We have three warehouse customers who want to stop walking to their shelves. I need a low self-driving vehicle that goes under a loaded rack, picks it up and carries it to the packer. It carries 1,500 kg, with the load's centre up to 100 mm off the middle and 1 m above the floor. We'd build about 300 a year. I'd like parts and labour near €9,000. We're a plate and welding shop with two welders, and there's €40,000 for all the tooling.

The racks exist already. Their underside is 315 mm above the floor, and their four legs leave 1,050 mm clear both ways. Lift the legs at least 25 mm, within 5 s, and support the base over at least 800 x 650 mm. Aisles are tight, so the vehicle must be able to turn on the spot under a raised rack while the rack keeps its heading, and also turn the rack a quarter turn in 5 s. There's a code label under the middle of each rack and more codes on the floor, and it has to read both. The charging docks are in place too: 48 V, two sprung contacts one above the other, 154 and 194 mm up, plus on top.

Speed: at least 1 m/s loaded and 1.3 m/s empty, and it stops within a metre when loaded. Eight hours on a charge. Floors are dry, level concrete with door sills up to 10 mm, which it can take slowly. People walk in the same aisles, so work to ISO 3691-4. Keep the empty vehicle under 300 kg, because some sites have mezzanines.

# The design

**Between the legs and under the shelf**

The rack settles the outside. It sits 315 mm up and must rise 25 mm. I put the lowered top at 286 mm and give it a 60 mm stroke: 29 mm of air going in, 31 mm of lift coming out.

Turning under a raised rack is the harder limit, because the legs hang only 31 mm off the floor and the body swings past them. A leg's inner corner is 525 x √2 = 742 mm from the centre. My body is 1,226 x 852 mm over its safety edges, with corners of 153 mm radius there, so it sweeps 688 mm. Square corners would sweep 746 mm and hit.

The drive wheels go on the middle line, so that the vehicle turns about the rack's centre. That centre stays open for two cameras, one looking up through a 120 mm aperture and one looking down. A central lifting column would block both.

**Grip that grows with the load**

Laden, I have about 1,756 kg, or 17.2 kN. Stopping at 0.8 m/s² takes 1.4 kN at the tyres. My first thought is sprung drive wheels between fixed casters. At a friction of 0.33 the springs would have to press with at least 4.2 kN, but the empty vehicle weighs only 2.5 kN and would stand up on its drive wheels.

So each drive wheel shares a rocker with a rear caster, and a cross beam carries the two front casters. The chassis then rests on three pivots, and all six supports follow the floor. The rocker pivots lie 150 mm behind the axle and the beam's pivot 418 mm ahead. The rockers take 418/568 of the weight and the tyres 360/510 of that, which is 52%, or 4.5 kN each. A load 100 mm off the middle, towards one rear corner, makes it up to 6.1 kN on one tyre; the wheel reducer's bearings are rated for 8 kN.

Each pivot is a 40 mm journal of 42CrMo4 in composite bushes. The tyre stands 87 mm outboard of the journal's root, so the off-centre load gives about 530 N m there, and 530,000/6,283 = 84 MPa. A laden caster striking a sill can put an estimated 140 MPa on a pivot's root, so the root has a radius of 2.5 mm. In a hard stop with the load forward, each front caster sees about 5.2 kN. I buy twin-wheel casters for 700 kg.

Accelerating at 0.5 m/s² with 2% rolling drag takes 1.2 kN, or 55 N m a wheel. A 3 N m servo through 20:1 gives 56 N m after losses, and 3,200 rpm gives 1.5 m/s on a 180 mm tyre. I limit the laden vehicle to 1.0 m/s.

**Sixty millimetres from one crank**

The payload plus about 64 kg of moving top makes 15.3 kN. Four screw jacks would do it, but they need four nuts, four thrust bearings and a drive that ties them together, through a bay already full of wheel motors. I choose a crank: a connecting rod pulls a rear bell crank, a tie rod makes the front one follow, and four links push the carrier up. Two 25 mm guide rods keep it upright.

The arms are 60 mm long and swing 30 degrees either side of level, which gives the 60 mm. At mid-stroke the rod pulls 15.3 x 60/80 = 11.5 kN. The crank's torque there is about 11.5 kN x 42 mm = 480 N m; with bush friction I allow 600, against a reducer rated at 650. At 250:1 the crank turns at 12.8 rpm, so half a turn takes 2.3 s. The motor is the same 1 kW servo as at the wheels, which the cost aim favours. The crank stands near dead centre at both ends, so the brake holds little, and it can go right round if a limit switch is missed.

**Turning the rack**

A bought four-point slewing ring with external teeth sits between carrier and load plate. A 32-tooth pinion drives its 160 teeth from a 400 W servo through 50:1, for 270 N m. A 1,500 kg rack 1.2 m square has about 360 kg m². At 0.6 rad/s² it needs 216 N m and makes a quarter turn in 3.2 s.

The load plate is 886 x 760 mm, 12 mm of 6061-T6, with a rubber mat. It weighs 21 kg; steel would be 60. With the carrier in steel as well, the vehicle would gain about 55 kg and pass 300.

The plate's corners have a radius of 160 mm. At 230 mm, those of the 800 x 650 mm support area would stand 26 mm outside; now they lie √(117² + 105²) = 157 mm from the centre of the rounding, just inside. The corners overhang the ring by 275 mm. With the load 100 mm off towards one of them, the pressure there is about 0.044 N/mm², and a strip of the plate sags 0.044 x 275⁴/(8 x 69,000 x 144), or about 3 mm.

**What two welders can build**

The chassis is laser-cut plate: a 5 mm S235 floor with S355 walls of 8 and 12 mm, whose tabs stand in its slots, so the parts locate themselves. Welding moves things, so pivot seats, lift shaft bores and guide bores are machined afterwards. Rockers and beam are 20 mm plate. Links and levers are laser-cut with reamed eyes. Pins, pivot shafts, hubs and rims are turned.

Injection tools for two covers this size would take the tooling money, so the covers are vacuum-formed ABS with 2 degrees of draft and routed openings. Skirts are 2 mm sheet with rolled corners. The button recesses are printed in PA12, which needs no tool. Injection moulds go only to the polyurethane tyres and a small ABS case for the I/O board.

**Power, cables and people**

A 48 V, 30 Ah pack lies across the rear. Two brass bars meet the dock at 154 and 194 mm, and a diode and contactor keep the plus bar dead when nothing is docked. The drivers have no fans; they pass heat through aluminium panels into the floor. Four cables reach the carrier in a hanging U of 50 mm radius, which is 8 diameters of the thickest. The load plate has no wiring, so it needs no slip ring.

A safety laser scanner looks ahead, safety edges wrap nose and tail, and there are two stop buttons. Lowered, the carrier stays 27 mm above the chassis walls so that a finger isn't crushed.

**Building and servicing it**

Weld, machine and coat the chassis. Fit pivots, lift drive, connecting rod and bell cranks, then rockers, beam and casters. Guide rods and electrics follow, then the carrier with its turntable drive, the ring, skirts, wheels and covers. The load plate goes on last. A tyre changes with eight screws, a caster from below through a hole in the floor plate, and the battery isolator is behind the right hatch.

**Against the brief**

- Payload 1,500 kg: not shown yet. The crank's 600 N m lie only 8% under the reducer's 650 and include an estimated friction. That has to be measured, and a stronger reducer fitted if it's higher; proof load to be tested.
- Under the rack: 286 mm against 315, met. Leg lift: 31 mm, about 28 if a plate corner sags 3 mm, less what tyres and joints give under load. That should leave the 25, but is to be tested.
- Turning between the legs: 688 mm against 742, met. The turntable has no end stop, so it can hold the rack's heading; to be tested.
- Support: the plate is 886 x 760 mm, and its rounded corners take in those of an 800 x 650 mm area. Met.
- Codes: the lenses sit 57 mm under a standing rack's label and 63 mm above the floor. Whether they read that close is open: I need the codes' sizes to choose the lenses.
- Lift in 5 s: 2.3 s plus ramps, met. Quarter turn: 3.2 s, ring friction to be tested.
- Speed 1.0 m/s laden, 1.5 empty: met.
- Stop: 0.63 m of braking plus reaction, which may take 0.37 s, to be tested. With weight shifting forward, braking at 1.2 m/s² would need a friction of about 0.3, and 0.5 with the load at its limit. A dusty floor won't give that. So the laden vehicle runs at 1.0 m/s and brakes at 0.8 m/s²: 0.63 m, with a friction of at most 0.5 x 0.8/1.2 = 0.33. The dustiest floor has to be measured against that.
- Eight hours: 1,440 Wh / 170 W = 8.5 h, or 8.2 with the second scanner's 6 W; the 170 W average is to be tested. Rolling laden at 1.0 m/s takes 345 W at the wheels alone, and an old pack holds less, so the customers' duty must be worked through and the pack enlarged if it falls short.
- Sills of 10 mm: to be tested, at 0.3 m/s. From rest against one, the front casters need 4.0 kN and the wheels peak at 3.3, so the controller makes it back off and take a run.
- Mass: adding up the parts gives 256 kg, without cables. Under 300; to be weighed.
- Dock: heights and polarity met. The buyer must still tell us the docks' charging voltage and current, which have to suit a LiFePO4 pack and its 40 A fuse.
- ISO 3691-4: missed so far, and the rest is to be assessed. Nothing senses contact along the sides between the edges, and only an edge guards the rear, so reversing is held to 0.1 m/s. Safety scanners at two opposite corners must replace the single one and watch all round; their fields, their cost and room for them among buttons, rockers and covers have to be worked out. While the turntable runs, the rack's legs cross those fields, which must then end short of them, so a rack may be turned only where people are kept out.
- €9,000 and €40,000: not costed. Parts, labour and moulds must be priced before release, and the welding hours set against two welders and 300 vehicles a year. The shared servo, tabbed plate and formed covers serve both sums.

The weak spot I'd watch is the tail walls at their notches for the lift motor. They carry the rod's reaction at every stroke, at an estimated 150 MPa, and want a fatigue test.

The model that follows doesn't have the two corner scanners yet, and must not be released without them.

design.py (build123d, millimetres) builds the pieces and their assembly, and ends with product, the parts list, where each made piece names the folder of its shop programs. Its other words: bodies: what moves as one, the first standing still; joins: how the copies of a body hold; joints: a tree, each at 0 in the pose drawn; stops: copies that meet at the end of a range; loops: pins that close a linkage; couples: gears, screws, belts and cables; rolls: how it runs on the floor; cables: drawn only; order: each copy with the way it comes from, and how far; show: about six seconds of the product at work; along: threaded on before the wire is fixed; carries: the load of its use; yearly: how many are made in a year; spec: the ratings, loads, sizes and flows of such a product; drives: what moves each axis; tools: tool points with their payload. Part 1 of 4:

FILE: design.py
"""Latent lifting AGV for 1,500 kg: differential drive on rockers, crank lift, geared turntable. X forward, Y left, Z up."""
import math
from functools import cache

from build123d import *


def sin(degrees):
    return math.sin(math.radians(degrees))


def cos(degrees):
    return math.cos(math.radians(degrees))


def tan(degrees):
    return math.tan(math.radians(degrees))


def polar(radius, angle, centre=(0, 0)):
    return centre[0] + radius * cos(angle), centre[1] + radius * sin(angle)


def bolt_circle(diameter, count, start=0):
    return [polar(diameter / 2, start + 360 * k / count) for k in range(count)]


def corners(dx, dy, centre=(0, 0)):
    return [(centre[0] + a * dx / 2, centre[1] + b * dy / 2) for a in (1, -1) for b in (1, -1)]


def bearing_to(a, b):
    return math.degrees(math.atan2(b[1] - a[1], b[0] - a[0]))


SIDES = (1, -1)  # left, right
PITCH = {3: 0.5, 4: 0.7, 5: 0.8, 6: 1, 8: 1.25, 10: 1.5, 12: 1.75}
CLEAR = {3: 3.4, 4: 4.5, 5: 5.5, 6: 6.6, 8: 9, 10: 11, 12: 13.5}
COUNTERBORE = {5: (10, 5.5), 6: (11, 6.5), 8: (14, 8.5), 10: (17.5, 10.5)}
CLINCH = {3: (4.2, 6.3, 1.5), 4: (5.4, 7.9, 2)}  # self-clinching nuts: hole, body, height
RUN_FIT = 0.05  # comes off each shaft that runs in an H7 bore or a bush
LEAD_IN = 0.4  # chamfer at the mouth of a seat
THIN, STOUT = 2, 3  # the two sheet gauges; the usual inside bend radius is the gauge

# Body and covers
BODY_L, BODY_W, CORNER_R = 1204, 830, 142
CORNER_X, CORNER_Y = BODY_L / 2 - CORNER_R, BODY_W / 2 - CORNER_R
COVER_Z, DECK_Z, CROWN_Z = 151, 170, 233
COVER_WALL, COVER_DRAFT, COVER_TRIM = 3.5, 2, 10
SHOULDER_W, SHOULDER_DROP, SHOULDER_R = 115, 15, 18
NOSE_R, TRAY_RIM, TRAY_DEPTH, TRAY_Y, TRAY_R, TRAY_DRAFT = 12, 38, 3, 82, 30, 70
BOSS_X, BOSS_Y, BOSS_SIDE_X, BOSS_LEAN, BOSS_R = 444, 104, 192, 27, 10
HUMP_X, HUMP_Y, HUMP_LEAN, HUMP_R = -450, 205, 62, 12
SEAM, SEAM_STRIP_W, OPENING_R, LOBE_R = 15, 35, 286, 85  # a finger has 25 between the opening and the guards that rise in it
CABLE_NOTCH = [(200, -176), (322, -184), (364, -135), (362, -72), (250, -66)]
REAR_NOTCH = [(-180, -204), (-236, -204), (-262, -176), (-220, -130)]
WHEEL_NOTCH_X, WHEEL_NOTCH_Z = 79, 196
COVER_SCREW_Z, COVER_SCREW_X, COVER_SCREW_Y, NOSE_SCREW_R = 158, (141, -141, -440), 190, 126
NOSE_WASHER_D, NOSE_WASHER_T = 12, 1
COVER_PAD = (24, 13, 3)  # sponge on the skirt at each side screw takes up the scatter of the formed covers

# Skirts and what they carry
SKIRT_INSET, SKIRT_END, SKIRT_TOP, NOSE_TOP, SKIRT_STEP_X = 6, 103, 165, 156, 172
SKIRT_X, SKIRT_Y, SKIRT_R = BODY_L / 2 - SKIRT_INSET, BODY_W / 2 - SKIRT_INSET, CORNER_R - SKIRT_INSET
NOSE_LIP, NOSE_LIP_L = 12, 480  # turned in under the cover, it keeps the nose straight above the hatch
FOOT_L, FOOT_W, FOOT_HOLE, SKIRT_PLAY = 26, 24, 14, 1.5  # each skirt reaches down over the base plate's rim, and stands on it with six feet
SKIRT_FEET = [p for s in SIDES for p in ((118, s * (SKIRT_Y - THIN), s * 90), (416, s * (SKIRT_Y - THIN), s * 90), (SKIRT_X - THIN, s * 255, 0))]  # x, y and heading
SKIRT_SCREWS = [polar(-FOOT_HOLE, heading, (x, y)) for x, y, heading in SKIRT_FEET]
LENS_ARC, LENS_Z, LENS_H, LENS_PLAY, LAMP_T, LAMP_RIM = 58, 45, 22, 0.3, 6, 4
RECESS_ARC, RECESS_Z, POD_ARC, POD_SEAT_R, POD_WALL, BUTTON_Z, BUTTON_STEP, BUTTON_D = 70, 99, 82, 123, 4, 125, 22, 22
INLET_W, INLET_T, INLET_HOLES = 32, 2, corners(24, 24)  # the flange of the socket for a hand-held charger
HATCH_L, HATCH_H, HATCH_X, HATCH_Z, HATCH_RIM, FRONT_HATCH_H, FRONT_HATCH_Z = 124, 66, 206, 105, 7, 92, 90
DISPLAY_X, DISPLAY_Z, BEZEL_L, BEZEL_H, SCREEN_L, SCREEN_H, DISPLAY_HOLES = -272, 94, 210, 112, 190, 78, (192, 98)
ARCH_R, ARCH_BORE_R, ARCH_Y, ARCH_Z, ARCH_HOLES = 131, 102, 422, 23, corners(234, 40)
ARCH_STEP_Z, ARCH_STEP = COVER_Z - 2, SKIRT_INSET + 1.5  # the covers pass behind the bow with room for their scatter
EDGE_X, EDGE_W, EDGE_H = 436, 17, 15  # the whole back of each safety edge is stuck to its skirt, from the lower rim up
LEAD_X, LEAD_Z, GROMMET_D = 390, 39, 12  # its lead runs along the right side into a grommet above the base plate
REAR_STOP_Y, REAR_STOP_Z, CUP_D, CUP_DEPTH = 165, 92, 54, 6  # the head stands 7 proud for the palm, and behind the safety edge
BLOCK_W, BLOCK_H, BLOCK_T, BLOCK_Z, BLOCK_X, BLOCK_HOLE_Y = 166, 76, 18, 174, -573, 45  # charging block
BAR_L, BAR_H, BAR_T, BAR_PITCH = 130, 25, 6, 40
SLEEVE_D, SLEEVE_L, PALM_T, PALM_L, BARREL_D = 10, 25, 1.5, 24, 8  # a brass sleeve takes the current from each bar to its cable lug
PANEL_H, PANEL_T, PANEL_Z = 54, 4, 107

# Chassis weldment
BASE_Z, BASE_T = 25, 5
BASE_TOP = BASE_Z + BASE_T
WEB, SLAB, HEAVY = 8, 12, 20  # the three plate gauges
SPINE_Y, SPINE_TOP = 172, 190  # the lowered carrier leaves a finger 27 above the walls
CROSS_X, FRONT_X, BULKHEAD_X, MOTOR_WALL_Y, MOTOR_WALL_TOP, LOW_WALL_TOP = -240, 375, -404, 15, 185, 150
CHEEK_Y, CHEEK_TOP, WHEEL_BAY_Y, CASTER_HOLE_D = 292, 137, 304, 164
RIB_X, STRUT_H, STRUT_EAR = -80, 35, 12  # two ribs and a strut make a second cross member, so that each pivot cheek is held at both ends
ROD_WINDOW_TOP, ROD_WINDOW_R, MOTOR_NOTCH_R = 145, 20, 28  # the cross wall above the rod and the tail walls under the motor carry the lift's reaction
TAB_L, TAB_H, TAB_PLAY = 20, 4, 0.2  # each wall stands in slots of the base plate

# Suspension
# The rockers' pivots put 52% of the laden weight on the two tyres. With the load's centre 1 m high, a stop at 0.8 m/s2 asks a friction of 0.20 of them,
# and 0.33 with that centre at its limit, 100 off the turntable's axis; the floor must give 0.33
PIVOT_X, PIVOT_Z, ROCKER_SWING, BEAM_SWING = -150, 85, 2.5, 3  # at its stop a wheel has risen 6.5 of the 12 under its arch
STUB_D, STUB_L, STUB_ROOT = 40, 60, 2.5  # the journal of a pivot shaft: 140 MPa at its root if a laden caster strikes a 10 mm sill and no pad helps
PIVOT_FLANGE_D, PIVOT_FLANGE_T, PIVOT_PILOT_D, PIVOT_PILOT_L, PIVOT_HOLES, SPOT = 88, 14, 25, 10, bolt_circle(70, 4, 45), 1
STUB_BUSH_D, STUB_BUSH_L, STUB_BUSH_FLANGE_D, STUB_BUSH_FLANGE_T = 44, 24, 53, 2  # ISO 3547 flanged bush; its rolled mouth clears the root
PIVOT_PLAY, BOSS_D, BELLY_R, PIVOT_CAP_D = 0.2, 60, 44, 56
WELD_GAP, WELD_PLAY, TUBE_PLAY = 0.4, 0.6, 1.2  # round a tube in its laser-cut hole; end play against each welded cheek, and each spine
BOSS_L = STUB_L - 2 * (STUB_BUSH_FLANGE_T + PIVOT_PLAY)
CAP_D, CAP_T, END_TAP = 40, 5, 20
ROCKER_Y, BEAM_X = (wall - SPOT + PIVOT_FLANGE_T + STUB_L / 2 for wall in (CHEEK_Y, FRONT_X))
STOP_ARM, STOP_TOP, STOP_REACH = 115, 56, 15  # steel blocks under the beam end its swing
BEAM_LOW = PIVOT_Z - (PIVOT_Z - STOP_TOP - (STOP_ARM + SLAB / 2) * sin(BEAM_SWING)) / cos(BEAM_SWING)
ROCKER_LOW, FINGER_Z, FINGER_SLOT = 58, (82, 128), 24  # a finger of the cross wall passes through each rocker, and ends its swing both ways
# two pads in the front wall take the casters' drag off the beam's pivot; each is set by two nuts to a feeler's gap
RUB_AT, RUB_D, RUB_T, RUB_L, RUB_THREAD, RUB_GAP = [(s * 148, 125) for s in SIDES], 32, 12, 45, 16, 0.1
REAR_CASTER, FRONT_CASTER = (-485, 310), (BEAM_X, 275)  # the rear pad's outer threads lie 12.5 beside the rocker, clear of its 6 mm seam
CASTERS = [(x, s * y) for x, y in (REAR_CASTER, FRONT_CASTER) for s in SIDES]
CASTER_H, CASTER_R, CASTER_W, CASTER_TRAIL, CASTER_PLATE_T = 105, 40, 88, 25, 10
PAD_L, PAD_W, CASTER_HOLES = 110, 135, corners(80, 105)  # top plate 135 x 110, EN 12532
PAD_TOP = CASTER_H + SLAB

# Drive wheels
WHEEL_R, WHEEL_W, WHEEL_Y, RIM_R, RIM_T, HUB_R, HUB_FLANGE_R, HUB_WEB = 90, 50, 417, 79, 12, 61, 74, 14
RIM_CIRCLE, RIM_DOWEL_HOLE = 136, 6.1
SEAT_R, TREAD_LIP, TREAD_ROUND = 82.5, 3, 3  # the rim is raised between the lips of the tread, which key it
RIM_HOLES, RIM_DOWELS, HUB_HOLES = bolt_circle(RIM_CIRCLE, 8, 17), bolt_circle(RIM_CIRCLE, 2, 84.5), bolt_circle(70, 6)
OUTPUT_D, PILOT_D, WHEEL_REDUCER_HOLES, WHEEL_REDUCER_L, WHEEL_RATIO = 86, 90, bolt_circle(108, 6), 58, 20
WHEEL_REDUCER_Y = ROCKER_Y - HEAVY / 2
OUTPUT_FACE = WHEEL_Y - HUB_WEB - WHEEL_REDUCER_Y

# Servo motors: flange, flange thickness, length, spigot, bolt circle, screw, shaft, shaft length, rotor
BIG_SERVO = dict(size=80, plate=10, length=160, spigot=70, circle=90, screw=6, shaft=19, reach=35, rotor=44)
SMALL_SERVO = dict(size=60, plate=8, length=118, spigot=50, circle=70, screw=5, shaft=14, reach=30, rotor=34)

# Load plate and turntable
PLATE_L, PLATE_W, PLATE_R, PLATE_T, MAT_T, PLATE_TOP, APERTURE_D = 886, 760, 160, 12, 3, 346, 120
PLATE_Z = PLATE_TOP - MAT_T - PLATE_T
PLATE_HOLES, PLATE_DOWELS, PLATE_SINK, PLATE_TURN = bolt_circle(438, 6, 30), bolt_circle(438, 2), 5, -2.25
LABEL_X, LABEL_L, LABEL_W, LABEL_T = 346, 72, 121, 1
LINER_H, LINER_RIM, LINER_HOLES, ZERO_X = 25, 17, bolt_circle(140, 3), -100
RING_H, RING_STEP, RING_BORE, RACE_D, RING_HOLES, RING_DOWELS = 28, 8, 350, 400, bolt_circle(374, 8, 22.5), bolt_circle(374, 2)
SEAT, CARRIER_SEAT, PLATE_SEAT = 1, (173, 202), (198, 246)  # the slewing ring lies in milled seats: their depth and radii
MODULE, RING_TEETH, PINION_TEETH, BACKLASH, PINION_H = 3, 160, 32, 0.15, 28
PINION_BORE, PINION_SINK, PINION_SINK_D, PINION_HUB_D, PINION_HUB_L = 25, 8, 34, 44, 15
PINION_ANGLE = 27.5 * 360 / RING_TEETH
PINION_AT = polar(MODULE * (RING_TEETH + PINION_TEETH) / 2, PINION_ANGLE)
CARRIER_R, CARRIER_LOBE_R, CARRIER_T, CARRIER_BORE = 256, 58, 20, 250
CARRIER_TOP = PLATE_Z - RING_H - RING_STEP + 2 * SEAT
CARRIER_Z, RING_Z, CARRIER_SINK = CARRIER_TOP - CARRIER_T, CARRIER_TOP - SEAT, COUNTERBORE[8][1] + SEAT
PINION_Z = CARRIER_TOP + 3
TURN_PILOT, TURN_REDUCER_HOLES, TURN_RATIO = 56, bolt_circle(74, 4, 45), 50
# two planetary stages hang under the pinion, and a bevel stage under them; the motor lies forward in the left bay. Lowered, the unit stays 15 above the base plate
TURN_DROP, TURN_BOX, TURN_REACH, TURN_HEADING = 132, 80, 70, -10
GUARD_H, RING_GUARD_ARC, PINION_GUARD_ARC = 47, 335, 238
RING_GUARD_HOLES, PINION_GUARD_HOLES = (-155, -93, -31, 31, 93, 155), (-90, 0, 90)
CAMERA_HOLES, TRAY_HOLES = corners(44, 44), [(s * 140, 0) for s in SIDES]
CABLE_ARM_ANGLE, CABLE_ARM_HOLES, CABLE_ARM_R, CABLE_ARM_DROP = -21, (215, 240), 338, 95
# the carrier's four cables hang side by side in a U between a web of the arm and a post; all as seen along the arm
LOOP_R, LOOP_SIDE, LOOP_RADII = 50, -12, (327, 318, 309, 300)
LOOP_MIDDLE, LOOP_WEB_W = sum(LOOP_RADII) / len(LOOP_RADII), 49
CABLE_POST_H, CABLE_POST_HOLES = 125, [(18, s * 15) for s in SIDES]
CABLE_POST_AT = polar(LOOP_SIDE + 2 * LOOP_R + 3 + STOUT, CABLE_ARM_ANGLE + 90, polar(LOOP_MIDDLE, CABLE_ARM_ANGLE))

# Lift, drawn fully up
STROKE, ARM, LEVER, LINK, CRANK, CON_ROD, LIFT_RATIO = 60, 60, 80, 75, 42, 189, 250
SHAFT_D, BUSH_D, BUSH_L, BUSH_FLANGE_D, BUSH_FLANGE_T, END_PLAY = 25, 28, 20, 35, 1.5, 0.2  # lift shafts and guide rods in ISO 3547 flanged bushes
HUB_SPAN, TUBE_D, TUBE_BORE = 50, 40, 27
SWING = math.degrees(math.asin(STROKE / 2 / ARM))
ARM_ANGLE, PULL_ANGLE, TIE_ANGLE = 180 - SWING, -108 - SWING, -72 - SWING
LUG_X, LUG_Y, LUG_DROP, LUG_L, LUG_FOOT, LUG_HOLE_X = 170, 130, 35, 70, 12, 24
LUGS = corners(2 * LUG_X, 2 * LUG_Y)  # front left, front right, rear left, rear right
LUG_Z = CARRIER_Z - LUG_DROP
SHAFTS = [(s * LUG_X + ARM * cos(SWING), LUG_Z - LINK - STROKE / 2) for s in SIDES]  # front, rear
PRESS_FIT, PIN_HEAD_D, PIN_HEAD_H, RELIEF_D = 0.04, 34, 4, 19.4
LOCK_D, LOCK_AT, LOCK_NOTCH = 5, 15.5, 5.3  # a spring pin in a notch of each link pin's head keeps it from turning
ROD_Y, ROD_T, EYE_R, ARM_HUB_R, FORK_GAP, PIN_D, PIN_BUSH_D = 80, 20, 21, 30, 22, 20, 23
FORK_W = FORK_GAP + 2 * WEB
CLIP_T, GROOVE_W, GROOVE_D, PIN_TIP = 1.2, 1.3, 19, 3  # DIN 471 circlip 20 x 1.2
CRANK_AT, CRANK_T, CRANK_HUB_R, CRANK_HUB_L, CRANK_WASHER_D, CRANK_WASHER_T = (-326, 103), 25, 34, 38, 48, 8
CRANK_PIN_D, CRANK_GROOVE_D, CRANK_COLLAR_D, CRANK_COLLAR = 25, 23.9, 29, 5  # DIN 471 circlip 25 x 1.2
SPLINES, CRANK_BORE, SPLINE_D, SPLINE_W, SPLINE_PLAY = 8, 36, 42, 7, 0.08  # ISO 14 spline 8 x 36 x 42, sliding fit; the load always bears on the same flanks
CRANK_SINK, CRANK_WASHER_SINK = CRANK_WASHER_T + 0.5, 2.24 * 12
CRANK_GUARD_L, CRANK_GUARD_W, CRANK_GUARD_H, CRANK_GUARD_HOLES = 148, 90, 145, [(s * 50, SLAB / 2) for s in SIDES]
BALL_D, BALL_W, BALL_RING_W, BALL_R, BIG_EYE_R = 42, 20, 16, 17.75, 28  # GE 25 spherical plain bearing
PULL_AT = polar(LEVER, PULL_ANGLE, SHAFTS[1])
TIES = [polar(LEVER, TIE_ANGLE, shaft) for shaft in SHAFTS]
PULL_SPAN = math.dist(CRANK_AT, PULL_AT)
CRANK_ANGLE = bearing_to(CRANK_AT, PULL_AT) + math.degrees(math.acos((PULL_SPAN**2 + CRANK**2 - CON_ROD**2) / (2 * PULL_SPAN * CRANK)))
CRANK_PIN_AT = polar(CRANK, CRANK_ANGLE, CRANK_AT)
CRANK_Y = ROD_Y - BALL_W / 2 - CRANK_COLLAR - CRANK_T / 2
LIFT_REDUCER_HOLES, LIFT_REDUCER_L = bolt_circle(120, 6, 30), 158
KEYS = {25: (8, 3.3), 19: (6, 2.8), 14: (5, 2.3)}  # DIN 6885: width, and depth of the keyway in the hub
KEEPER_L, KEEPER_W, KEEPER_T, KEEPER_SLOT = 60, 20, 5, 4  # DIN 15058 axle holder
KEEPER_Z = SHAFT_D / 2 - KEEPER_SLOT + KEEPER_W / 2
KEEPER_HOLES = [(s * 18, KEEPER_Z) for s in SIDES]
GUIDE_X, GUIDE_OFFSET, GUIDE_W, GUIDE_H = 100, 25, 46, HUB_SPAN - 2 * BUSH_FLANGE_T
# each guide rod's flange lies in a milled seat under the carrier; its play lets the rod settle to its bushes before it is screwed up
GUIDE_FLANGE_D, GUIDE_FLANGE_T, GUIDE_SEAT, GUIDE_PLAY, GUIDE_HOLES = 64, 12, 2, 0.2, bolt_circle(48, 4)
# the crank can go right round: its dead centres lie within 3 of the stroke's ends, and rubber rings take that overrun
STOP_RING_H, GUIDE_SHOULDER = 14, CARRIER_Z + GUIDE_SEAT - GUIDE_FLANGE_T
GUIDE_Y, GUIDE_Z = SPINE_Y - GUIDE_OFFSET, GUIDE_SHOULDER - STROKE - STOP_RING_H - HUB_SPAN / 2
GUIDE_ROD_L, GUIDE_NECK = STROKE + HUB_SPAN + 2 * STOP_RING_H, 0.15  # the neck stays as turned
GUIDES, GUIDE_END = [(GUIDE_X, s * GUIDE_Y) for s in SIDES], GUIDE_SHOULDER - GUIDE_ROD_L
LIMIT_Y, LIMIT_Z = -100, [GUIDE_END - CAP_T / 2 - k * STROKE for k in (0, 1)]
SWITCH_L, LIFT_SWITCH_L, SWITCH_GAP, SWITCH_HOLE = 58, 70, 2, 12.5  # the gap is set by two nuts

# Scanner
SCANNER_X, STAND_H, STAND_W, STAND_SPAN, STAND_FOOT = 515, 77, 70, 84, 28
STAND_HOLES = corners(STAND_SPAN + 34, 40)
SCANNER_Z = BASE_TOP + STAND_H + STOUT
HOOD_R, HOOD_W, HOOD_BACK, HOOD_TOP, SCANNER_HOLE_X, SCANNER_HOLE_R = 53, 66, 62, 234, 522, 62

# Battery and electrics
BATTERY_L, BATTERY_W, BATTERY_H, STRAP_Y, STRAP_W = 135, 410, 170, 140, 30
BATTERY_X, BATTERY_TOP = BULKHEAD_X - WEB - BATTERY_L / 2, BASE_TOP + THIN + BATTERY_H
SPONGE_T, SPONGE_GAP = 6, 4  # a pad under each strap is squeezed by a third
STRAP_Z, STRAP_FOOT_X = BATTERY_TOP + SPONGE_GAP, BATTERY_X - BATTERY_L / 2 - 12
DRIVER_PANELS, DRIVER_PANEL_SIZE, DRIVER_PANEL_HOLES, DRIVER_X = [(229, 349, -90), (228, -246, -90)], (106, 190, 5), corners(93, 176), (-26, 26)
EAR_T, EAR = 4, 8
UNITS = {  # case length, width and height; each has a screw ear at both ends
    "Servo driver": (146, 40, 84), "Converter": (90, 64, 36), "Isolator": (52, 52, 88), "Fuse holder": (70, 30, 30), "Contactor": (46, 46, 56),
    "Control fuse": (36, 20, 26), "Distribution block": (110, 50, 32), "Safety controller": (110, 70, 60), "Navigation controller": (140, 84, 54),
    "Brake chopper": (76, 64, 80), "Charge diode": (60, 34, 30), "Charge fuse": (50, 24, 26), "Chopper fuse": (50, 24, 26)}
UNIT_PLACES = {  # x, y and heading on the base plate
    "Converter": [(95, -245, 90)], "Isolator": [(HATCH_X, -335, 180)], "Fuse holder": [(-325, 140, 0)], "Contactor": [(290, -344, 90), (-298, 236, 0)],
    "Control fuse": [(130, -345, 90)], "Distribution block": [(328, 82, 90)], "Safety controller": [(147, -5, 90)], "Navigation controller": [(532, -155, 90)],
    "Brake chopper": [(-165, -238, 0)], "Charge diode": [(-165, 256, 0)], "Charge fuse": [(-165, 220, 0)], "Chopper fuse": [(281, 10, 90)]}
SPEAKER_AT, SPEAKER_HOLES = (-192, -50), corners(56, 56)
BOARD_AT, BOARD_L, BOARD_W, BOARD_T, BOARD_HOLES, SPACER_H = (536, 152), 84, 120, 1.6, corners(76, 112), 10
SOCKETS = {"supply": (-33, -44), "bus": (-33, -28), "contactor": (-33, -12), **{f"lamp {k}": (-33, 13 * k - 10) for k in range(1, 5)}, "zero switch": (33, -30), "power": (33, 30)}
# the board lies in a shut case; its leads pass a split seal in the wall that looks away from the caster
CASE_WALL, CASE_H, CASE_PLAY, CASE_DRAFT, CASE_LUG, CASE_LUG_H = 3, 50, 2, 1, 4.5, 9
CASE_L, CASE_W = (size + 2 * (CASE_PLAY + CASE_WALL) for size in (BOARD_L, BOARD_W))
CASE_SCREWS = corners(CASE_L + CASE_LUG, CASE_W - 30)
SEAL_L, SEAL_H, SEAL_LEAN, SEAL_LIP, SEAL_HOLE, SEAL_PITCH = 76, 16, 3, 2, 4, 8
SEAL_HOLES = dict(zip(SOCKETS, [(SEAL_PITCH * (k - len(SOCKETS) // 2), CASE_H - SEAL_H / 2) for k in (0, 1, 2, 3, 4, 5, 6, 8, 7)]))


# ---------------------------------------------------------------- features

LOW, HIGH = (Align.CENTER, Align.CENTER, Align.MIN), (Align.CENTER, Align.CENTER, Align.MAX)


def holes(points, d, plane=Plane.XY, depth=None):
    with Locations(*[plane.location * Pos(p) for p in points]):
        Hole(d / 2, depth)


def seats(points, d, plane):
    """Reamed or bored through, with a lead-in at the plane."""
    with Locations(*[plane.location * Pos(p) for p in points]):
        CounterSinkHole(d / 2, d / 2 + LEAD_IN, counter_sink_angle=90)


def counterbores(points, screw, plane, depth=None):
    holes(points, CLEAR[screw], plane)
    holes(points, COUNTERBORE[screw][0], plane, depth or COUNTERBORE[screw][1])


def blind_taps(points, screw, depth, plane):
    """The thread at its major diameter; the core hole runs on by three pitches and ends in the drill's point."""
    core, end = (screw - PITCH[screw]) / 2, depth + 3 * PITCH[screw]
    tool = lathe([(0, 0), (screw / 2, 0), (screw / 2, -depth), (core, -depth), (core, -end), (0, -end - core * tan(20))])
    with Locations(*[plane.location * Pos(p) for p in points]):
        add(tool, mode=Mode.SUBTRACT)


def lathe(profile):
    """A solid of revolution about Z from its (radius, z) profile."""
    with BuildPart() as part:
        with BuildSketch(Plane.XZ):
            Polygon(*profile, align=None)
        revolve(axis=Axis.Z)
    return part.part


def outline(*points):
    """A closed outline through (x, y) or (x, y, corner radius)."""
    with BuildSketch() as sketch:
        ordered = points if sum(a[0] * b[1] - b[0] * a[1] for a, b in zip(points, points[1:] + points[:1])) > 0 else points[::-1]
        Polygon(*[p[:2] for p in ordered], align=None)
        for x, y, radius in (p for p in points if len(p) == 3):
            fillet(sketch.vertices().sort_by_distance((x, y, 0))[0], radius)
    return sketch.sketch


def symmetric(*half):
    """An outline from its right half."""
    return outline(*half, *[(-p[0], *p[1:]) for p in half[::-1]])


def belt(*circles):
    """The outline of a belt laid anticlockwise round circles (x, y, radius)."""
    leaves = [bearing_to(a, b) - math.degrees(math.acos((a[2] - b[2]) / math.dist(a[:2], b[:2]))) for a, b in zip(circles, circles[1:] + circles[:1])]
    with BuildSketch() as sketch:
        with BuildLine():
            for k, (a, b) in enumerate(zip(circles, circles[1:] + circles[:1])):
                CenterArc(a[:2], a[2], leaves[k - 1], (leaves[k] - leaves[k - 1]) % 360)
                Line(polar(a[2], leaves[k], a), polar(b[2], leaves[k], b))
        make_face()
    return sketch.sketch


def window(x0, x1, y0, y1, radius=12):
    with Locations(((x0 + x1) / 2, (y0 + y1) / 2)):
        RectangleRounded(abs(x1 - x0), abs(y1 - y0), radius, mode=Mode.SUBTRACT)


def folded(points, gauge, radius=None):
    """The section of a strip folded square at each point of its centre line."""
    ways = [Vector(b[0] - a[0], b[1] - a[1]).normalized() for a, b in zip(points, points[1:])]
    lefts = [Vector(-w.Y, w.X) * (gauge / 2) for w in ways]
    shifts = [lefts[0], *[a + b for a, b in zip(lefts, lefts[1:])], lefts[-1]]
    turns = [0, *[a.cross(b).Z for a, b in zip(ways, ways[1:])], 0]
    inner = radius or gauge
    sides = [[(p[0] + s * d.X, p[1] + s * d.Y, *([inner if s * turn > 0 else inner + gauge] if turn else [])) for p, d, turn in zip(points, shifts, turns)] for s in SIDES]
    return outline(*sides[0], *sides[1][::-1])


def sector(r0, r1, z0, z1, arc):
    """A piece of a ring about Z, centred on +X."""
    with BuildPart() as part:
        with BuildSketch(Plane.XZ.rotated((0, 0, -arc / 2))):
            Polygon((r0, z0), (r1, z0), (r1, z1), (r0, z1), align=None)
        revolve(axis=Axis.Z, revolution_arc=arc)
    return part.part


def radial(radius, angle, z, centre=(0, 0)):
    """The plane that touches a cylinder about Z, looking outward."""
    return Plane((*polar(radius, angle, centre), z), x_dir=(-sin(angle), cos(angle), 0), z_dir=(cos(angle), sin(angle), 0))


def gear_outline(teeth):
    """Involute teeth of 20 degrees, the first centred on +X."""
    pitch_r = MODULE * teeth / 2
    base, root, tip = pitch_r * cos(20), pitch_r - 1.25 * MODULE, pitch_r + MODULE
    unroll = lambda r: math.degrees(math.sqrt(r * r - base * base) / base - math.acos(base / r))
    half = lambda r: 90 / teeth - math.degrees(BACKLASH / 2 / pitch_r) + unroll(pitch_r) - unroll(max(r, base))
    radii = [root, *[max(root, base) + (tip - max(root, base)) * f for f in (0.15, 0.4, 0.7, 1)]]
    edges = []
    for k in range(teeth):
        middle = 360 * k / teeth
        up, down = ([polar(r, middle + s * half(r)) for r in radii] for s in (-1, 1))
        edges += [Edge.make_three_point_arc(*up[:3]), Edge.make_three_point_arc(*up[2:]), Edge.make_line(up[-1], down[-1]),
                  Edge.make_three_point_arc(*down[:1:-1]), Edge.make_three_point_arc(*down[2::-1]), Edge.make_line(down[0], polar(root, middle + 360 / teeth - half(root)))]
    return Face(Wire(edges))


def keyed(bore, play=0.0):
    """The section of a hub's bore with its keyway on +X; with play, that of the shaft with its key."""
    width, depth = KEYS[bore]
    with BuildSketch() as sketch:
        Circle((bore - play) / 2)
        Rectangle(bore / 2 + depth - (0.3 if play else 0), width - play, align=(Align.MIN, Align.CENTER))
    return sketch.sketch


def splined(play=0.0):
    """The section of the crank's bore; with play, that of the reducer's shaft."""
    with BuildSketch() as sketch:
        Circle((CRANK_BORE - play / 2) / 2)
        with PolarLocations(0, SPLINES):
            Rectangle(SPLINE_D / 2 - (0.3 if play else 0), SPLINE_W - play, align=(Align.MIN, Align.CENTER))
    return sketch.sketch


def sleeve(bore, outside, z0, z1):
    return lathe([(bore / 2, z0), (outside / 2, z0), (outside / 2, z1), (bore / 2, z1)])


# ---------------------------------------------------------------- covers


def crowned(top, run, drop, radius, wall):
    """The covers' plan, drawn up with draft; a shoulder falls by drop over run to a round edge. With wall: the room inside."""
    foot = Plane.XY.offset(COVER_Z - COVER_TRIM)
    inset = wall / cos(COVER_DRAFT) - COVER_TRIM * tan(COVER_DRAFT)
    with BuildPart() as part:
        with BuildSketch(foot):
            RectangleRounded(BODY_L - 2 * inset, BODY_W - 2 * inset, CORNER_R - inset)
        extrude(amount=top - wall - foot.origin.Z)
        draft([f for f in part.faces() if abs(f.normal_at().Z) < 0.1], foot, COVER_DRAFT)
        if run:
            lid, share = part.faces().sort_by(Axis.Z)[-1], 1 - wall * (1 - tan(COVER_DRAFT) - drop / run / 2) / run
            chamfer(lid.edges(), run * share, drop * share, reference=lid)
        fillet(part.edges().filter_by(lambda e: e.bounding_box().size.Z < 0.001).group_by(Axis.Z)[1], radius - wall)
    return part.part


def leaning(point, heading, lean, wall):
    normal = Vector(cos(heading) * cos(lean), sin(heading) * cos(lean), sin(lean))
    return Plane(Vector(point) - normal * wall, z_dir=normal)


def edges_on(part, planes):
    lies = lambda edge, plane: all(abs(plane.to_local_coords(edge @ t).Z) < 0.001 for t in (0, 0.5, 1))
    return [e for e in part.edges() if any(lies(e, p) for p in planes) and e.bounding_box().max.Z > COVER_Z]


@cache
def front_body(wall):
    """Low nose deck with two shallow trays, and the angular raised centre."""
    heading = bearing_to((0, 0), (BODY_W / 2 - BOSS_Y, BOSS_X - BOSS_SIDE_X))
    flanks = [leaning((BOSS_X, s * BOSS_Y, DECK_Z), s * heading, BOSS_LEAN, wall) for s in (0, *SIDES)]
    with BuildPart() as boss:
        add(crowned(CROWN_Z, SHOULDER_W, SHOULDER_DROP, SHOULDER_R, wall))
        for flank in flanks:
            split(bisect_by=flank, keep=Keep.BOTTOM)
        fillet(edges_on(boss.part, flanks), BOSS_R - wall)
        split(bisect_by=Plane.YZ.offset(-SEAM))
    rim = TRAY_RIM + TRAY_DEPTH * tan(TRAY_DRAFT) - wall * tan(45 - TRAY_DRAFT / 2)
    grown, floor = TRAY_RIM - rim, Plane.XY.offset(DECK_Z - TRAY_DEPTH - wall)
    with BuildPart() as tray:
        x, y = BODY_L / 2 - rim, BODY_W / 2 - rim
        extrude(floor * outline((BOSS_SIDE_X / 2, TRAY_Y - grown), (x, TRAY_Y - grown, TRAY_R + grown), (x, y, CORNER_R - rim), (BOSS_SIDE_X / 2, y)), TRAY_DEPTH + 1)
        draft([f for f in tray.faces() if abs(f.normal_at().Z) < 0.1], floor, -TRAY_DRAFT)
        mirror(about=Plane.XZ)
    with BuildPart() as body:
        add(crowned(DECK_Z, 0, 0, NOSE_R, wall))
        add(tray.part, mode=Mode.SUBTRACT)
        split(bisect_by=Plane.YZ.offset(-SEAM))
        add(boss.part)
    return body.part


@cache
def rear_body(wall):
    """Crowned deck with a hump over the charging block."""
    faces = [leaning((-BODY_L / 2, 0, COVER_Z), 180, COVER_DRAFT, wall), *[leaning((0, s * HUMP_Y, CROWN_Z), s * 90, HUMP_LEAN, wall) for s in SIDES]]
    with BuildPart() as hump:
        with Locations((HUMP_X, 0, CROWN_Z - wall)):
            Box(CORNER_R * 2, 2 * CORNER_Y, CROWN_Z - wall - DECK_Z, align=(Align.MAX, Align.CENTER, Align.MAX))
        for face in faces:
            split(bisect_by=face, keep=Keep.BOTTOM)
        fillet([e for e in hump.edges().filter_by(Axis.X) if e.center().Z > CROWN_Z - wall - 1], 4 * HUMP_R - wall)
        fillet([e for e in edges_on(hump.part, faces[:1]) if e.bounding_box().min.Z > DECK_Z + 1], HUMP_R - wall)
    with BuildPart() as body:
        add(crowned(CROWN_Z, SHOULDER_W, SHOULDER_DROP, SHOULDER_R, wall))
        add(hump.part)
        split(bisect_by=Plane.YZ.offset(SEAM), keep=Keep.BOTTOM)
    return body.part


def cover_opening():
    """Round the carrier, with a lobe for the turntable drive and notches for the cable loop and for service."""
    with BuildSketch() as sketch:
        Circle(OPENING_R)
        add(belt((*polar(OPENING_R - 1.5 * LOBE_R, PINION_ANGLE + 16), 1.45 * LOBE_R), (*PINION_AT, LOBE_R)))
        add(outline(*CABLE_NOTCH))
        add(outline(*REAR_NOTCH))
        fillet([v for v in sketch.vertices() if v.Y < -1], 18)
    return sketch.sketch


def cover_blank(body, end):
    """The formed shell, trimmed at rim and seam, with what both covers have routed out."""
    with BuildPart() as part:
        add(body(0))
        add(body(COVER_WALL), mode=Mode.SUBTRACT)
        split(bisect_by=Plane.XY.offset(COVER_Z))
        split(bisect_by=Plane((end * SEAM / 2, 0, 0), z_dir=(end, 0, 0)))
        extrude(cover_opening(), PLATE_TOP, mode=Mode.SUBTRACT)
        Box(2 * WHEEL_NOTCH_X, 2 * BODY_W, WHEEL_NOTCH_Z, align=LOW, mode=Mode.SUBTRACT)
        for s in SIDES:
            holes([(x, COVER_SCREW_Z) for x in COVER_SCREW_X if x * end > 0], CLEAR[5], Plane.XZ.offset(s * BODY_W / 2), 2 * COVER_WALL)
    return part.part


def scanner_opening():
    with BuildSketch() as sketch:
        with Locations((SCANNER_HOLE_X, 0)):
            Circle(SCANNER_HOLE_R)
        with Locations((SCANNER_X - HOOD_BACK / 2, 0)):
            RectangleRounded(HOOD_BACK + 4, HOOD_W + 8, 4)
    return sketch.sketch


@cache
def make_front_cover():
    with BuildPart() as part:
        add(cover_blank(front_body, 1))
        extrude(scanner_opening(), PLATE_TOP, mode=Mode.SUBTRACT)
        holes([polar(NOSE_SCREW_R, s * 45, (CORNER_X, s * CORNER_Y)) for s in SIDES], CLEAR[5], Plane.XY.offset(DECK_Z), COVER_WALL + 1)
    return part.part


@cache
def make_rear_cover():
    with BuildPart() as part:
        add(cover_blank(rear_body, -1))
        with Locations((-BODY_L / 2, 0, 0)):
            Box(2 * SHOULDER_R, BLOCK_W + 3, BLOCK_Z + BLOCK_H / 2 + 1.5, align=LOW, mode=Mode.SUBTRACT)
        holes([(s * COVER_SCREW_Y, COVER_SCREW_Z) for s in SIDES], CLEAR[5], Plane.YZ.offset(-BODY_L / 2), 2 * COVER_WALL)
    return part.part


def seam_strip():
    """Stuck under the rear cover's edge; the front cover's edge lies on it."""
    with BuildPart() as part:
        add(crowned(CROWN_Z, SHOULDER_W, SHOULDER_DROP, SHOULDER_R, COVER_WALL))
        add(crowned(CROWN_Z, SHOULDER_W, SHOULDER_DROP, SHOULDER_R, COVER_WALL + THIN), mode=Mode.SUBTRACT)
        with Locations((0, OPENING_R + 1, WHEEL_NOTCH_Z + 4)):
            Box(SEAM_STRIP_W, BODY_W, CROWN_Z, align=(Align.CENTER, Align.MIN, Align.MIN), mode=Mode.INTERSECT)
    return part.part


def make_wheel_arch():
    """Its back is stepped: the skirts lie behind the legs, the covers behind the bow."""
    with BuildPart() as part:
        with BuildSketch():
            Circle(ARCH_R)
            Circle(ARCH_BORE_R, mode=Mode.SUBTRACT)
            split(bisect_by=Plane((0, ARCH_Z - WHEEL_R, 0), z_dir=(0, 1, 0)))
            fillet(vertices().group_by(Axis.Y)[0], 3)
        extrude(amount=ARCH_Y - SKIRT_Y)
        with Locations((0, ARCH_STEP_Z - WHEEL_R, 0)):
            Box(2 * ARCH_R, ARCH_R, ARCH_STEP, align=(Align.CENTER, Align.MIN, Align.MIN), mode=Mode.SUBTRACT)
        holes(ARCH_HOLES, 2.7, depth=8.5)
    return part.part


# ---------------------------------------------------------------- skirts and trim


def skirt_path(inset, start):
    """Half of the skirt's plan, as a face from x = start forward."""
    return outline((start, inset - SKIRT_Y), (SKIRT_X - inset, inset - SKIRT_Y, SKIRT_R - inset), (SKIRT_X - inset, SKIRT_Y - inset, SKIRT_R - inset), (start, SKIRT_Y - inset))


def corner_places():
    """The middle of the left and the right corner, as seen from their centres."""
    return [Pos(CORNER_X, s * CORNER_Y) * Rot(0, 0, s * 45) for s in SIDES]


def skirt_blank(right):
    """A U of sheet with rolled corners and light slots. right: which of its sides, 1 or -1, takes the safety edge's lead."""
    with BuildPart() as part:
        extrude(Pos(0, 0, BASE_Z) * skirt_path(0, SKIRT_END), SKIRT_TOP - BASE_Z)
        extrude(skirt_path(THIN, 0), SKIRT_TOP, mode=Mode.SUBTRACT)
        with Locations(*corner_places()):
            add(sector(SKIRT_R - 2 * THIN, CORNER_R, LENS_Z, LENS_Z + LENS_H, LENS_ARC), mode=Mode.SUBTRACT)
        holes([(x, WHEEL_R + z) for x, z in ARCH_HOLES if x > 0], CLEAR[4], Plane.XZ)
        holes([(0, 0)], GROMMET_D, radial(SKIRT_Y, right * 90, LEAD_Z, (LEAD_X, 0)), THIN)
    return part.part


def make_skirt_foot():
    """Spot-welded to the skirt, whose inner face is x = 0."""
    with BuildPart() as part:
        extrude(Plane.XZ * folded([(-FOOT_L, THIN / 2), (-THIN / 2, THIN / 2), (-THIN / 2, FOOT_L)], THIN), FOOT_W / 2, both=True)
        holes([(-FOOT_HOLE, 0)], CLEAR[6])
    return part.part


def hatch_holes(height, centre=(0, 0)):
    return corners(HATCH_L - 2 * HATCH_RIM, height - 2 * HATCH_RIM, centre)


@cache
def make_front_skirt():
    """For service, the battery isolator is turned through the right hatch."""
    with BuildPart() as part:
        add(skirt_blank(-1))
        with Locations((SKIRT_STEP_X, 0, NOSE_TOP)):
            Box(BODY_L, 2 * BODY_W, SKIRT_TOP, align=(Align.MIN, Align.CENTER, Align.MIN), mode=Mode.SUBTRACT)
        with Locations(*corner_places()):
            add(sector(SKIRT_R - 2 * THIN, CORNER_R, RECESS_Z, SKIRT_TOP, RECESS_ARC), mode=Mode.SUBTRACT)
        fillet(part.edges().filter_by(GeomType.LINE).filter_by_position(Axis.Z, RECESS_Z - 0.1, RECESS_Z + 0.1).filter_by(lambda e: e.length < 2 * THIN), 2 * THIN)
        for plane, centre, height in ((Plane.XZ, (HATCH_X, HATCH_Z), HATCH_H), (Plane.YZ, (0, FRONT_HATCH_Z), FRONT_HATCH_H)):
            with BuildSketch(plane):
                with Locations(centre):
                    RectangleRounded(HATCH_L - 4 * HATCH_RIM, height - 2 * HATCH_RIM, HATCH_RIM / 2)
                    RectangleRounded(HATCH_L - 2 * HATCH_RIM, height - 4 * HATCH_RIM, HATCH_RIM / 2)
            extrude(amount=BODY_L, both=True, mode=Mode.SUBTRACT)
            holes(hatch_holes(height, centre), CLINCH[3][0], plane)
        holes([(COVER_SCREW_X[0], COVER_SCREW_Z)], CLINCH[4][0], Plane.XZ)
        x, z = SKIRT_X - THIN / 2, NOSE_TOP + 1.5 * THIN
        extrude(Plane.XZ * folded([(x, NOSE_TOP - THIN), (x, z), (SKIRT_X - NOSE_LIP, z)], THIN), NOSE_LIP_L / 2, both=True)
    return part.part


@cache
def make_rear_skirt():
    """Built like the front skirt, and fitted turned round."""
    right = Plane((0, SKIRT_Y, 0), x_dir=(-1, 0, 0), z_dir=(0, 1, 0))
    with BuildPart() as part:
        add(skirt_blank(1))
        with BuildSketch(right):
            with Locations((DISPLAY_X, DISPLAY_Z)):
                RectangleRounded(SCREEN_L + 2, SCREEN_H + 2, 3)
        extrude(amount=-THIN, mode=Mode.SUBTRACT)
        holes(corners(*DISPLAY_HOLES, (DISPLAY_X, DISPLAY_Z)), CLEAR[4], right, THIN)
        with BuildSketch(Plane.YZ):
            with Locations((0, BLOCK_Z)):
                RectangleRounded(BLOCK_W + 3, BLOCK_H + 3, 2)
        extrude(amount=BODY_L, mode=Mode.SUBTRACT)
        holes([(-REAR_STOP_Y, REAR_STOP_Z)], CUP_D, Plane.YZ)
        holes([(-x, COVER_SCREW_Z) for x in COVER_SCREW_X[1:]], CLINCH[4][0], Plane.XZ)
        holes([(s * COVER_SCREW_Y, COVER_SCREW_Z) for s in SIDES], CLINCH[4][0], Plane.YZ)
    return part.part


def hatch(height):
    with BuildPart() as part:
        with BuildSketch():
            RectangleRounded(HATCH_L, height, HATCH_RIM)
        extrude(amount=THIN)
        holes(hatch_holes(height), CLEAR[3])
    return part.part


def make_hatch():
    return hatch(HATCH_H)


def make_front_hatch():
    return hatch(FRONT_HATCH_H)


def make_display_bezel():
    with BuildPart() as part:
        with BuildSketch():
            RectangleRounded(BEZEL_L, BEZEL_H, 4)
            RectangleRounded(SCREEN_L, SCREEN_H, 2, mode=Mode.SUBTRACT)
        extrude(amount=THIN)
        holes(corners(*DISPLAY_HOLES), CLEAR[4])
    return part.part


def button_pod(angles, inlet=None):
    """A recess behind the skirt's corner, with a flat seat for each button and the charging socket, and a boss for the cover's screw."""
    back, top, rim = POD_SEAT_R - POD_WALL - 0.5, NOSE_TOP - 1, math.degrees(POD_WALL / POD_SEAT_R)
    with BuildPart() as part:
        add(sector(back, SKIRT_R - THIN, RECESS_Z - POD_WALL, top, RECESS_ARC + 2 * rim))
        add(sector(SKIRT_R - THIN - POD_WALL, SKIRT_R - THIN, RECESS_Z - 4 * POD_WALL, top, POD_ARC))
        add(sector(POD_SEAT_R - 0.5, CORNER_R, RECESS_Z, COVER_Z, RECESS_ARC), mode=Mode.SUBTRACT)
        for angle in angles:
            seat = radial(POD_SEAT_R, angle, BUTTON_Z)
            with BuildSketch(seat):
                if angle == inlet:
                    RectangleRounded(INLET_W + 2, INLET_W + 2, 4)
                else:
                    Circle(BUTTON_D / 2 + 6)
            extrude(amount=-POD_WALL - 2)
            holes([(0, 0)], BUTTON_D + 0.4, seat, 2 * POD_WALL)
            if angle == inlet:
                holes(INLET_HOLES, 2.2, seat, 2 * POD_WALL)
        with Locations((NOSE_SCREW_R - 1, 0, top)):
            Cone(6.5, 6, DECK_Z - COVER_WALL - top, align=LOW)
        holes([(NOSE_SCREW_R, 0)], 5, Plane.XY.offset(DECK_Z - COVER_WALL), 9)
    return part.part


def make_left_button_pod():
    return button_pod((-BUTTON_STEP, BUTTON_STEP), inlet=BUTTON_STEP)


def make_right_button_pod():
    return button_pod((-BUTTON_STEP, 0, BUTTON_STEP))


def make_stop_cup():
    r = CUP_D / 2
    with BuildPart() as part:
        add(lathe([(BUTTON_D / 2 + 0.2, -CUP_DEPTH), (r - 4, -CUP_DEPTH), (r, 0), (r + 9, 0), (r + 9, -3), (r + 2.5, -3), (r - 2, -CUP_DEPTH - 3), (BUTTON_D / 2 + 0.2, -CUP_DEPTH - 3)]))
    return part.part


def make_light_lens():
    return sector(SKIRT_R - THIN, SKIRT_R, LENS_Z + LENS_PLAY, LENS_Z + LENS_H - LENS_PLAY, LENS_ARC - 2 * math.degrees(LENS_PLAY / SKIRT_R))


def make_rear_panel():
    with BuildPart() as part:
        with BuildSketch():
            RectangleRounded(BLOCK_W, PANEL_H, 3)
        extrude(amount=PANEL_T)
    return part.part


def bar_holes(y):
    return [(y, s * BAR_PITCH / 2) for s in SIDES]

def make_contact_block():
    with BuildPart() as part:
        Box(BLOCK_W, BLOCK_H, BLOCK_T, align=LOW)
        counterbores([(s * BLOCK_HOLE_Y, 0) for s in SIDES], 5, Plane.XY.offset(BLOCK_T))
        holes(bar_holes(0), SLEEVE_D + 0.5)
        holes(bar_holes(BLOCK_HOLE_Y) + bar_holes(-BLOCK_HOLE_Y), 4)
    return part.part


def make_charging_bar():
    with BuildPart() as part:
        Box(BAR_L, BAR_H, BAR_T, align=LOW)
        for x, screw in ((-BLOCK_HOLE_Y, 4), (0, 6), (BLOCK_HOLE_Y, 4)):
            with Locations((x, 0, BAR_T)):
                CounterSinkHole(CLEAR[screw] / 2, 1.12 * screw, counter_sink_angle=90)
    return part.part


def make_contact_bracket():
    """Its foot is screwed to the base plate; two wings stand on that and take the dock's push."""
    height, half, wing_l, wing_z = BLOCK_Z + BLOCK_H / 2 - BASE_TOP, BLOCK_HOLE_Y + 15, 24, (4 * STOUT, 105)
    wing_y = half + 2.5 * STOUT
    with BuildPart() as part:
        extrude(Plane.XZ * folded([(-19, STOUT / 2), (STOUT / 2, STOUT / 2), (STOUT / 2, height)], STOUT), half, both=True)
        extrude(Plane.XY.offset(wing_z[0]) * folded([(wing_l, -wing_y), (STOUT / 2, -wing_y), (STOUT / 2, wing_y), (wing_l, wing_y)], STOUT), wing_z[1] - wing_z[0])
        with Locations(*[(wing_l, s * wing_y) for s in SIDES]):
            Box(wing_l - 4 * STOUT, STOUT, wing_z[0], align=(Align.MAX, Align.CENTER, Align.MIN))
        middle = height - BLOCK_H / 2
        with BuildSketch(Plane.YZ):
            with Locations((0, middle)):
                RectangleRounded(2 * PALM_L + 8, BAR_PITCH + 22, 8)
        extrude(amount=STOUT, mode=Mode.SUBTRACT)
        holes([(s * BLOCK_HOLE_Y, middle) for s in SIDES], CLEAR[5], Plane.YZ)
        holes(moved(BRACKET_SCREWS, -BLOCK_X, 0), CLEAR[5])
    return part.part


# ---------------------------------------------------------------- chassis; walls are drawn with Y up and their thickness about z = 0


def ear_holes(name):
    return [(s * (UNITS[name][0] / 2 + EAR), 0) for s in SIDES]


def moved(points, x, y, heading=0):
    return [(x + u * cos(heading) - v * sin(heading), y + u * sin(heading) + v * cos(heading)) for u, v in points]


UNIT_SCREWS = [p for name, places in UNIT_PLACES.items() for place in places for p in moved(ear_holes(name), *place)] + moved(SPEAKER_HOLES, *SPEAKER_AT)
PANEL_SCREWS = [p for place in DRIVER_PANELS for p in moved(DRIVER_PANEL_HOLES, *place)]
DRIVER_EARS = [p for x in DRIVER_X for p in moved(ear_holes("Servo driver"), x, 0, 90)]
STAND_SCREWS = STAND_HOLES + moved(STAND_HOLES, SCANNER_X, 0, 90)
LIMIT_SCREWS = [(GUIDE_X + s * 15, LIMIT_Y + 18) for s in SIDES]
CABLE_POST_SCREWS = moved(CABLE_POST_HOLES, *CABLE_POST_AT, CABLE_ARM_ANGLE - 90)
ALL_SKIRT_SCREWS = SKIRT_SCREWS + moved(SKIRT_SCREWS, 0, 0, 180)
BRACKET_SCREWS = [(BLOCK_X - 10, s * BLOCK_HOLE_Y) for s in SIDES]
STRAP_SCREWS = [(STRAP_FOOT_X, s * STRAP_Y) for s in SIDES]
TURN_SCREWS = moved(TURN_REDUCER_HOLES, *PINION_AT, TURN_HEADING)
RIB_L, BEAM_STOP_L = CHEEK_Y - SLAB - SPINE_Y - WEB, BEAM_X + STOP_REACH - FRONT_X
WALLS = {  # gauge; where its tabs lie along it; x, y and heading of each copy
    "Spine": (WEB, (-140, 220), [(0, s * (SPINE_Y + WEB / 2), 0) for s in SIDES]),
    "Cross wall": (WEB, (-240, 240), [(CROSS_X - WEB / 2, 0, 90)]),
    "Front wall": (SLAB, (-75, 75), [(FRONT_X - SLAB / 2, 0, 90)]),
    "Bulkhead": (WEB, (-110, 110), [(BULKHEAD_X - WEB / 2, 0, 90)]),
    "Tail wall": (WEB, (-380, -280), [(0, s * (SPINE_Y + WEB / 2), 0) for s in SIDES]),
    "Motor wall": (SLAB, (-380, -280), [(0, MOTOR_WALL_Y + SLAB / 2, 0)]),
    "Pivot cheek": (SLAB, (-32, 32), [(PIVOT_X, s * (CHEEK_Y - SLAB / 2), 90 + s * 90) for s in SIDES]),
    "Rib": (WEB, (0,), [(RIB_X, s * (SPINE_Y + WEB + RIB_L / 2), s * 90) for s in SIDES]),
    "Beam stop": (SLAB, (0,), [(FRONT_X + BEAM_STOP_L / 2, s * STOP_ARM, 0) for s in SIDES])}


def tabs(name):
    with Locations(*[(x, BASE_TOP) for x in WALLS[name][1]]):
        Rectangle(TAB_L, 2 * TAB_H)


def make_base_plate():
    inset = THIN + SKIRT_PLAY
    with BuildPart() as part:
        with BuildSketch():
            RectangleRounded(2 * (SKIRT_X - inset), 2 * (SKIRT_Y - inset), SKIRT_R - inset)
            for s in SIDES:
                window(-SKIRT_END, SKIRT_END, s * WHEEL_BAY_Y, s * BODY_W)
            for gauge, along, places in WALLS.values():
                with Locations(*[Pos(x, y) * Rot(0, 0, heading) * Pos(u, 0) for x, y, heading in places for u in along]):
                    Rectangle(TAB_L + TAB_PLAY, gauge + TAB_PLAY, mode=Mode.SUBTRACT)
        extrude(amount=BASE_T)
        holes(CASTERS, CASTER_HOLE_D)
        holes([(0, 0)], 70)  # the floor camera's view
        holes(moved([(0, 0), *bolt_circle(36, 8)], *SPEAKER_AT), 8)
        holes(GUIDES, CAP_D + 2)  # the guide rods are capped from below
        holes(ALL_SKIRT_SCREWS + STAND_SCREWS + LIMIT_SCREWS + CABLE_POST_SCREWS + BRACKET_SCREWS + STRAP_SCREWS, 5)
        holes(UNIT_SCREWS + PANEL_SCREWS, 4)
        holes(moved(BOARD_HOLES, *BOARD_AT), 3)
    return part.part


def pivot_seat():
    """Spot-faced, bored and tapped for a pivot shaft's flange after welding."""
    holes([(0, PIVOT_Z)], PIVOT_FLANGE_D + 2, Plane.XY.offset(SLAB / 2), SPOT)
    seats([(0, PIVOT_Z)], PIVOT_PILOT_D, Plane.XY.offset(SLAB / 2 - SPOT))
    holes(moved(PIVOT_HOLES, 0, PIVOT_Z), 8)


def make_spine():
    """Carries the bell cranks and the guides; the wheel motor passes through its arch."""
    arch_x, arch_z = 58, 155
    with BuildPart() as part:
        with BuildSketch():
            add(outline((CROSS_X, BASE_TOP), (-arch_x, BASE_TOP), (-arch_x, arch_z, 20), (arch_x, arch_z, 20), (arch_x, BASE_TOP), (FRONT_X - SLAB, BASE_TOP),
                        (FRONT_X - SLAB, LOW_WALL_TOP), (310, LOW_WALL_TOP, 30), (260, SPINE_TOP, 30), (CROSS_X, SPINE_TOP)))
            tabs("Spine")
            window(85, 185, 48, 128, 20)
            window(258, 340, 48, 120, 20)
            window(-220, -155, 48, 160, 20)
            with Locations((RIB_X, SPINE_TOP)):
                Rectangle(WEB + TAB_PLAY, 2 * STRUT_EAR, mode=Mode.SUBTRACT)
        extrude(amount=WEB / 2, both=True)
        seats(SHAFTS, SHAFT_D, Plane.XY.offset(WEB / 2))
        holes([p for shaft in SHAFTS for p in moved(KEEPER_HOLES, *shaft)], 8)
    return part.part


def make_cross_wall():
    """Holds the rear ends of both pivot cheeks, and ends in the rockers' stop fingers."""
    neck, tip = ROCKER_Y - STOP_REACH, ROCKER_Y + STOP_REACH
    with BuildPart() as part:
        with BuildSketch():
            add(symmetric((CHEEK_Y, BASE_TOP), (CHEEK_Y, STOP_TOP - 10), (neck, FINGER_Z[0], 6), (tip, FINGER_Z[0], 3), (tip, FINGER_Z[1], 3), (neck, FINGER_Z[1], 6),
                          (SPINE_Y + 20, SPINE_TOP, 10)))
            tabs("Cross wall")
            window(ROD_Y - 18, ROD_Y + 40, 40, ROD_WINDOW_TOP, ROD_WINDOW_R)  # the connecting rod, at any angle of the crank
            window(-150, -25, 55, 160, 25)
            for s in SIDES:
                window(s * 192, s * 255, 50, 130, 15)  # cable ways
        extrude(amount=WEB / 2, both=True)
    return part.part


def make_front_wall():
    with BuildPart() as part:
        with BuildSketch():
            add(symmetric((SPINE_Y + 2 * WEB, BASE_TOP), (SPINE_Y + 2 * WEB, LOW_WALL_TOP, 4)))
            tabs("Front wall")
            for s in SIDES:
                window(s * 128, s * 162, 42, 100)  # cable ways
        extrude(amount=SLAB / 2, both=True)
        pivot_seat()
        holes(RUB_AT, RUB_THREAD + 1)
    return part.part


def make_bulkhead():
    with BuildPart() as part:
        with BuildSketch():
            add(symmetric((BATTERY_W / 2 - 10, BASE_TOP), (BATTERY_W / 2 - 10, STRAP_Z, 10)))
            tabs("Bulkhead")
            window(-150, -15, 60, 165, 25)
            window(55, 150, 60, 165, 25)
        extrude(amount=WEB / 2, both=True)
        blind_taps([(s * STRAP_Y, 0) for s in SIDES], 5, 10, Plane((0, STRAP_Z, 0), x_dir=(1, 0, 0), z_dir=(0, 1, 0)))
    return part.part


def make_tail_wall():
    """Notched for the lift motor, which is lowered in from above."""
    x, half = CRANK_AT[0], 49
    with BuildPart() as part:
        with BuildSketch():
            add(outline((BULKHEAD_X, BASE_TOP), (CROSS_X - WEB, BASE_TOP), (CROSS_X - WEB, LOW_WALL_TOP), (x + half, LOW_WALL_TOP, 8), (x + half, STOP_TOP, MOTOR_NOTCH_R),
                        (x - half, STOP_TOP, MOTOR_NOTCH_R), (x - half, LOW_WALL_TOP, 8), (BULKHEAD_X, LOW_WALL_TOP)))
            tabs("Tail wall")
        extrude(amount=WEB / 2, both=True)
    return part.part


MOTOR_WALL_EDGE = Plane((CRANK_AT[0], MOTOR_WALL_TOP, SLAB / 2), x_dir=(1, 0, 0), z_dir=(0, 1, 0))
MOTOR_WALL_BORE = PILOT_D + WELD_GAP / 2  # the wall is welded on three sides after it is bored


def make_motor_wall():
    with BuildPart() as part:
        with BuildSketch():
            add(outline((BULKHEAD_X, BASE_TOP), (CROSS_X - WEB, BASE_TOP), (CROSS_X - WEB, MOTOR_WALL_TOP), (BULKHEAD_X, MOTOR_WALL_TOP)))
            tabs("Motor wall")
        extrude(amount=SLAB / 2, both=True)
        seats([CRANK_AT], MOTOR_WALL_BORE, Plane.XY.offset(SLAB / 2))
        holes(moved(LIFT_REDUCER_HOLES, *CRANK_AT), CLEAR[10])
        blind_taps(CRANK_GUARD_HOLES, 5, 10, MOTOR_WALL_EDGE)
    return part.part


def make_crank_guard():
    """Keeps fingers that come down beside the carrier off the crank."""
    with BuildPart() as part:
        extrude(Plane.YZ * folded([(0, THIN / 2), (CRANK_GUARD_W, THIN / 2), (CRANK_GUARD_W, -CRANK_GUARD_H)], THIN), CRANK_GUARD_L / 2, both=True)
        holes(CRANK_GUARD_HOLES, CLEAR[5])
    return part.part


def make_pivot_cheek():
    """Spans from the cross wall to a rib; it is notched for the rear lift shaft, alike for either side."""
    half = PIVOT_X - CROSS_X
    with BuildPart() as part:
        with BuildSketch():
            add(symmetric((half, BASE_TOP), (half, CHEEK_TOP)))
            tabs("Pivot cheek")
            with Locations(*[(s * (SHAFTS[1][0] - PIVOT_X), SHAFTS[1][1]) for s in SIDES]):
                Circle(SHAFT_D / 2 + 1.5, mode=Mode.SUBTRACT)
        extrude(amount=SLAB / 2, both=True)
        pivot_seat()
    return part.part


def make_rib():
    """From a spine out to the front end of its pivot cheek."""
    x = RIB_L / 2
    with BuildPart() as part:
        with BuildSketch():
            add(outline((-x, BASE_TOP), (x, BASE_TOP), (x, CHEEK_TOP), (12 - x, SPINE_TOP, 10), (-x, SPINE_TOP)))
            tabs("Rib")
            window(12 - x, x - 22, 50, 130, 15)  # cable way
        extrude(amount=WEB / 2, both=True)
    return part.part


def make_strut():
    """Takes the ribs' push from spine to spine, over the tie rod; its ears lie in their notches."""
    with BuildPart() as part:
        extrude(symmetric((SPINE_Y, SPINE_TOP - STRUT_H), (SPINE_Y, SPINE_TOP - STRUT_EAR), (SPINE_Y + WEB, SPINE_TOP - STRUT_EAR), (SPINE_Y + WEB, SPINE_TOP)), WEB / 2, both=True)
    return part.part


def make_beam_stop():
    with BuildPart() as part:
        with BuildSketch():
            add(symmetric((BEAM_STOP_L / 2, BASE_TOP), (BEAM_STOP_L / 2, STOP_TOP)))
            tabs("Beam stop")
        extrude(amount=SLAB / 2, both=True)
    return part.part
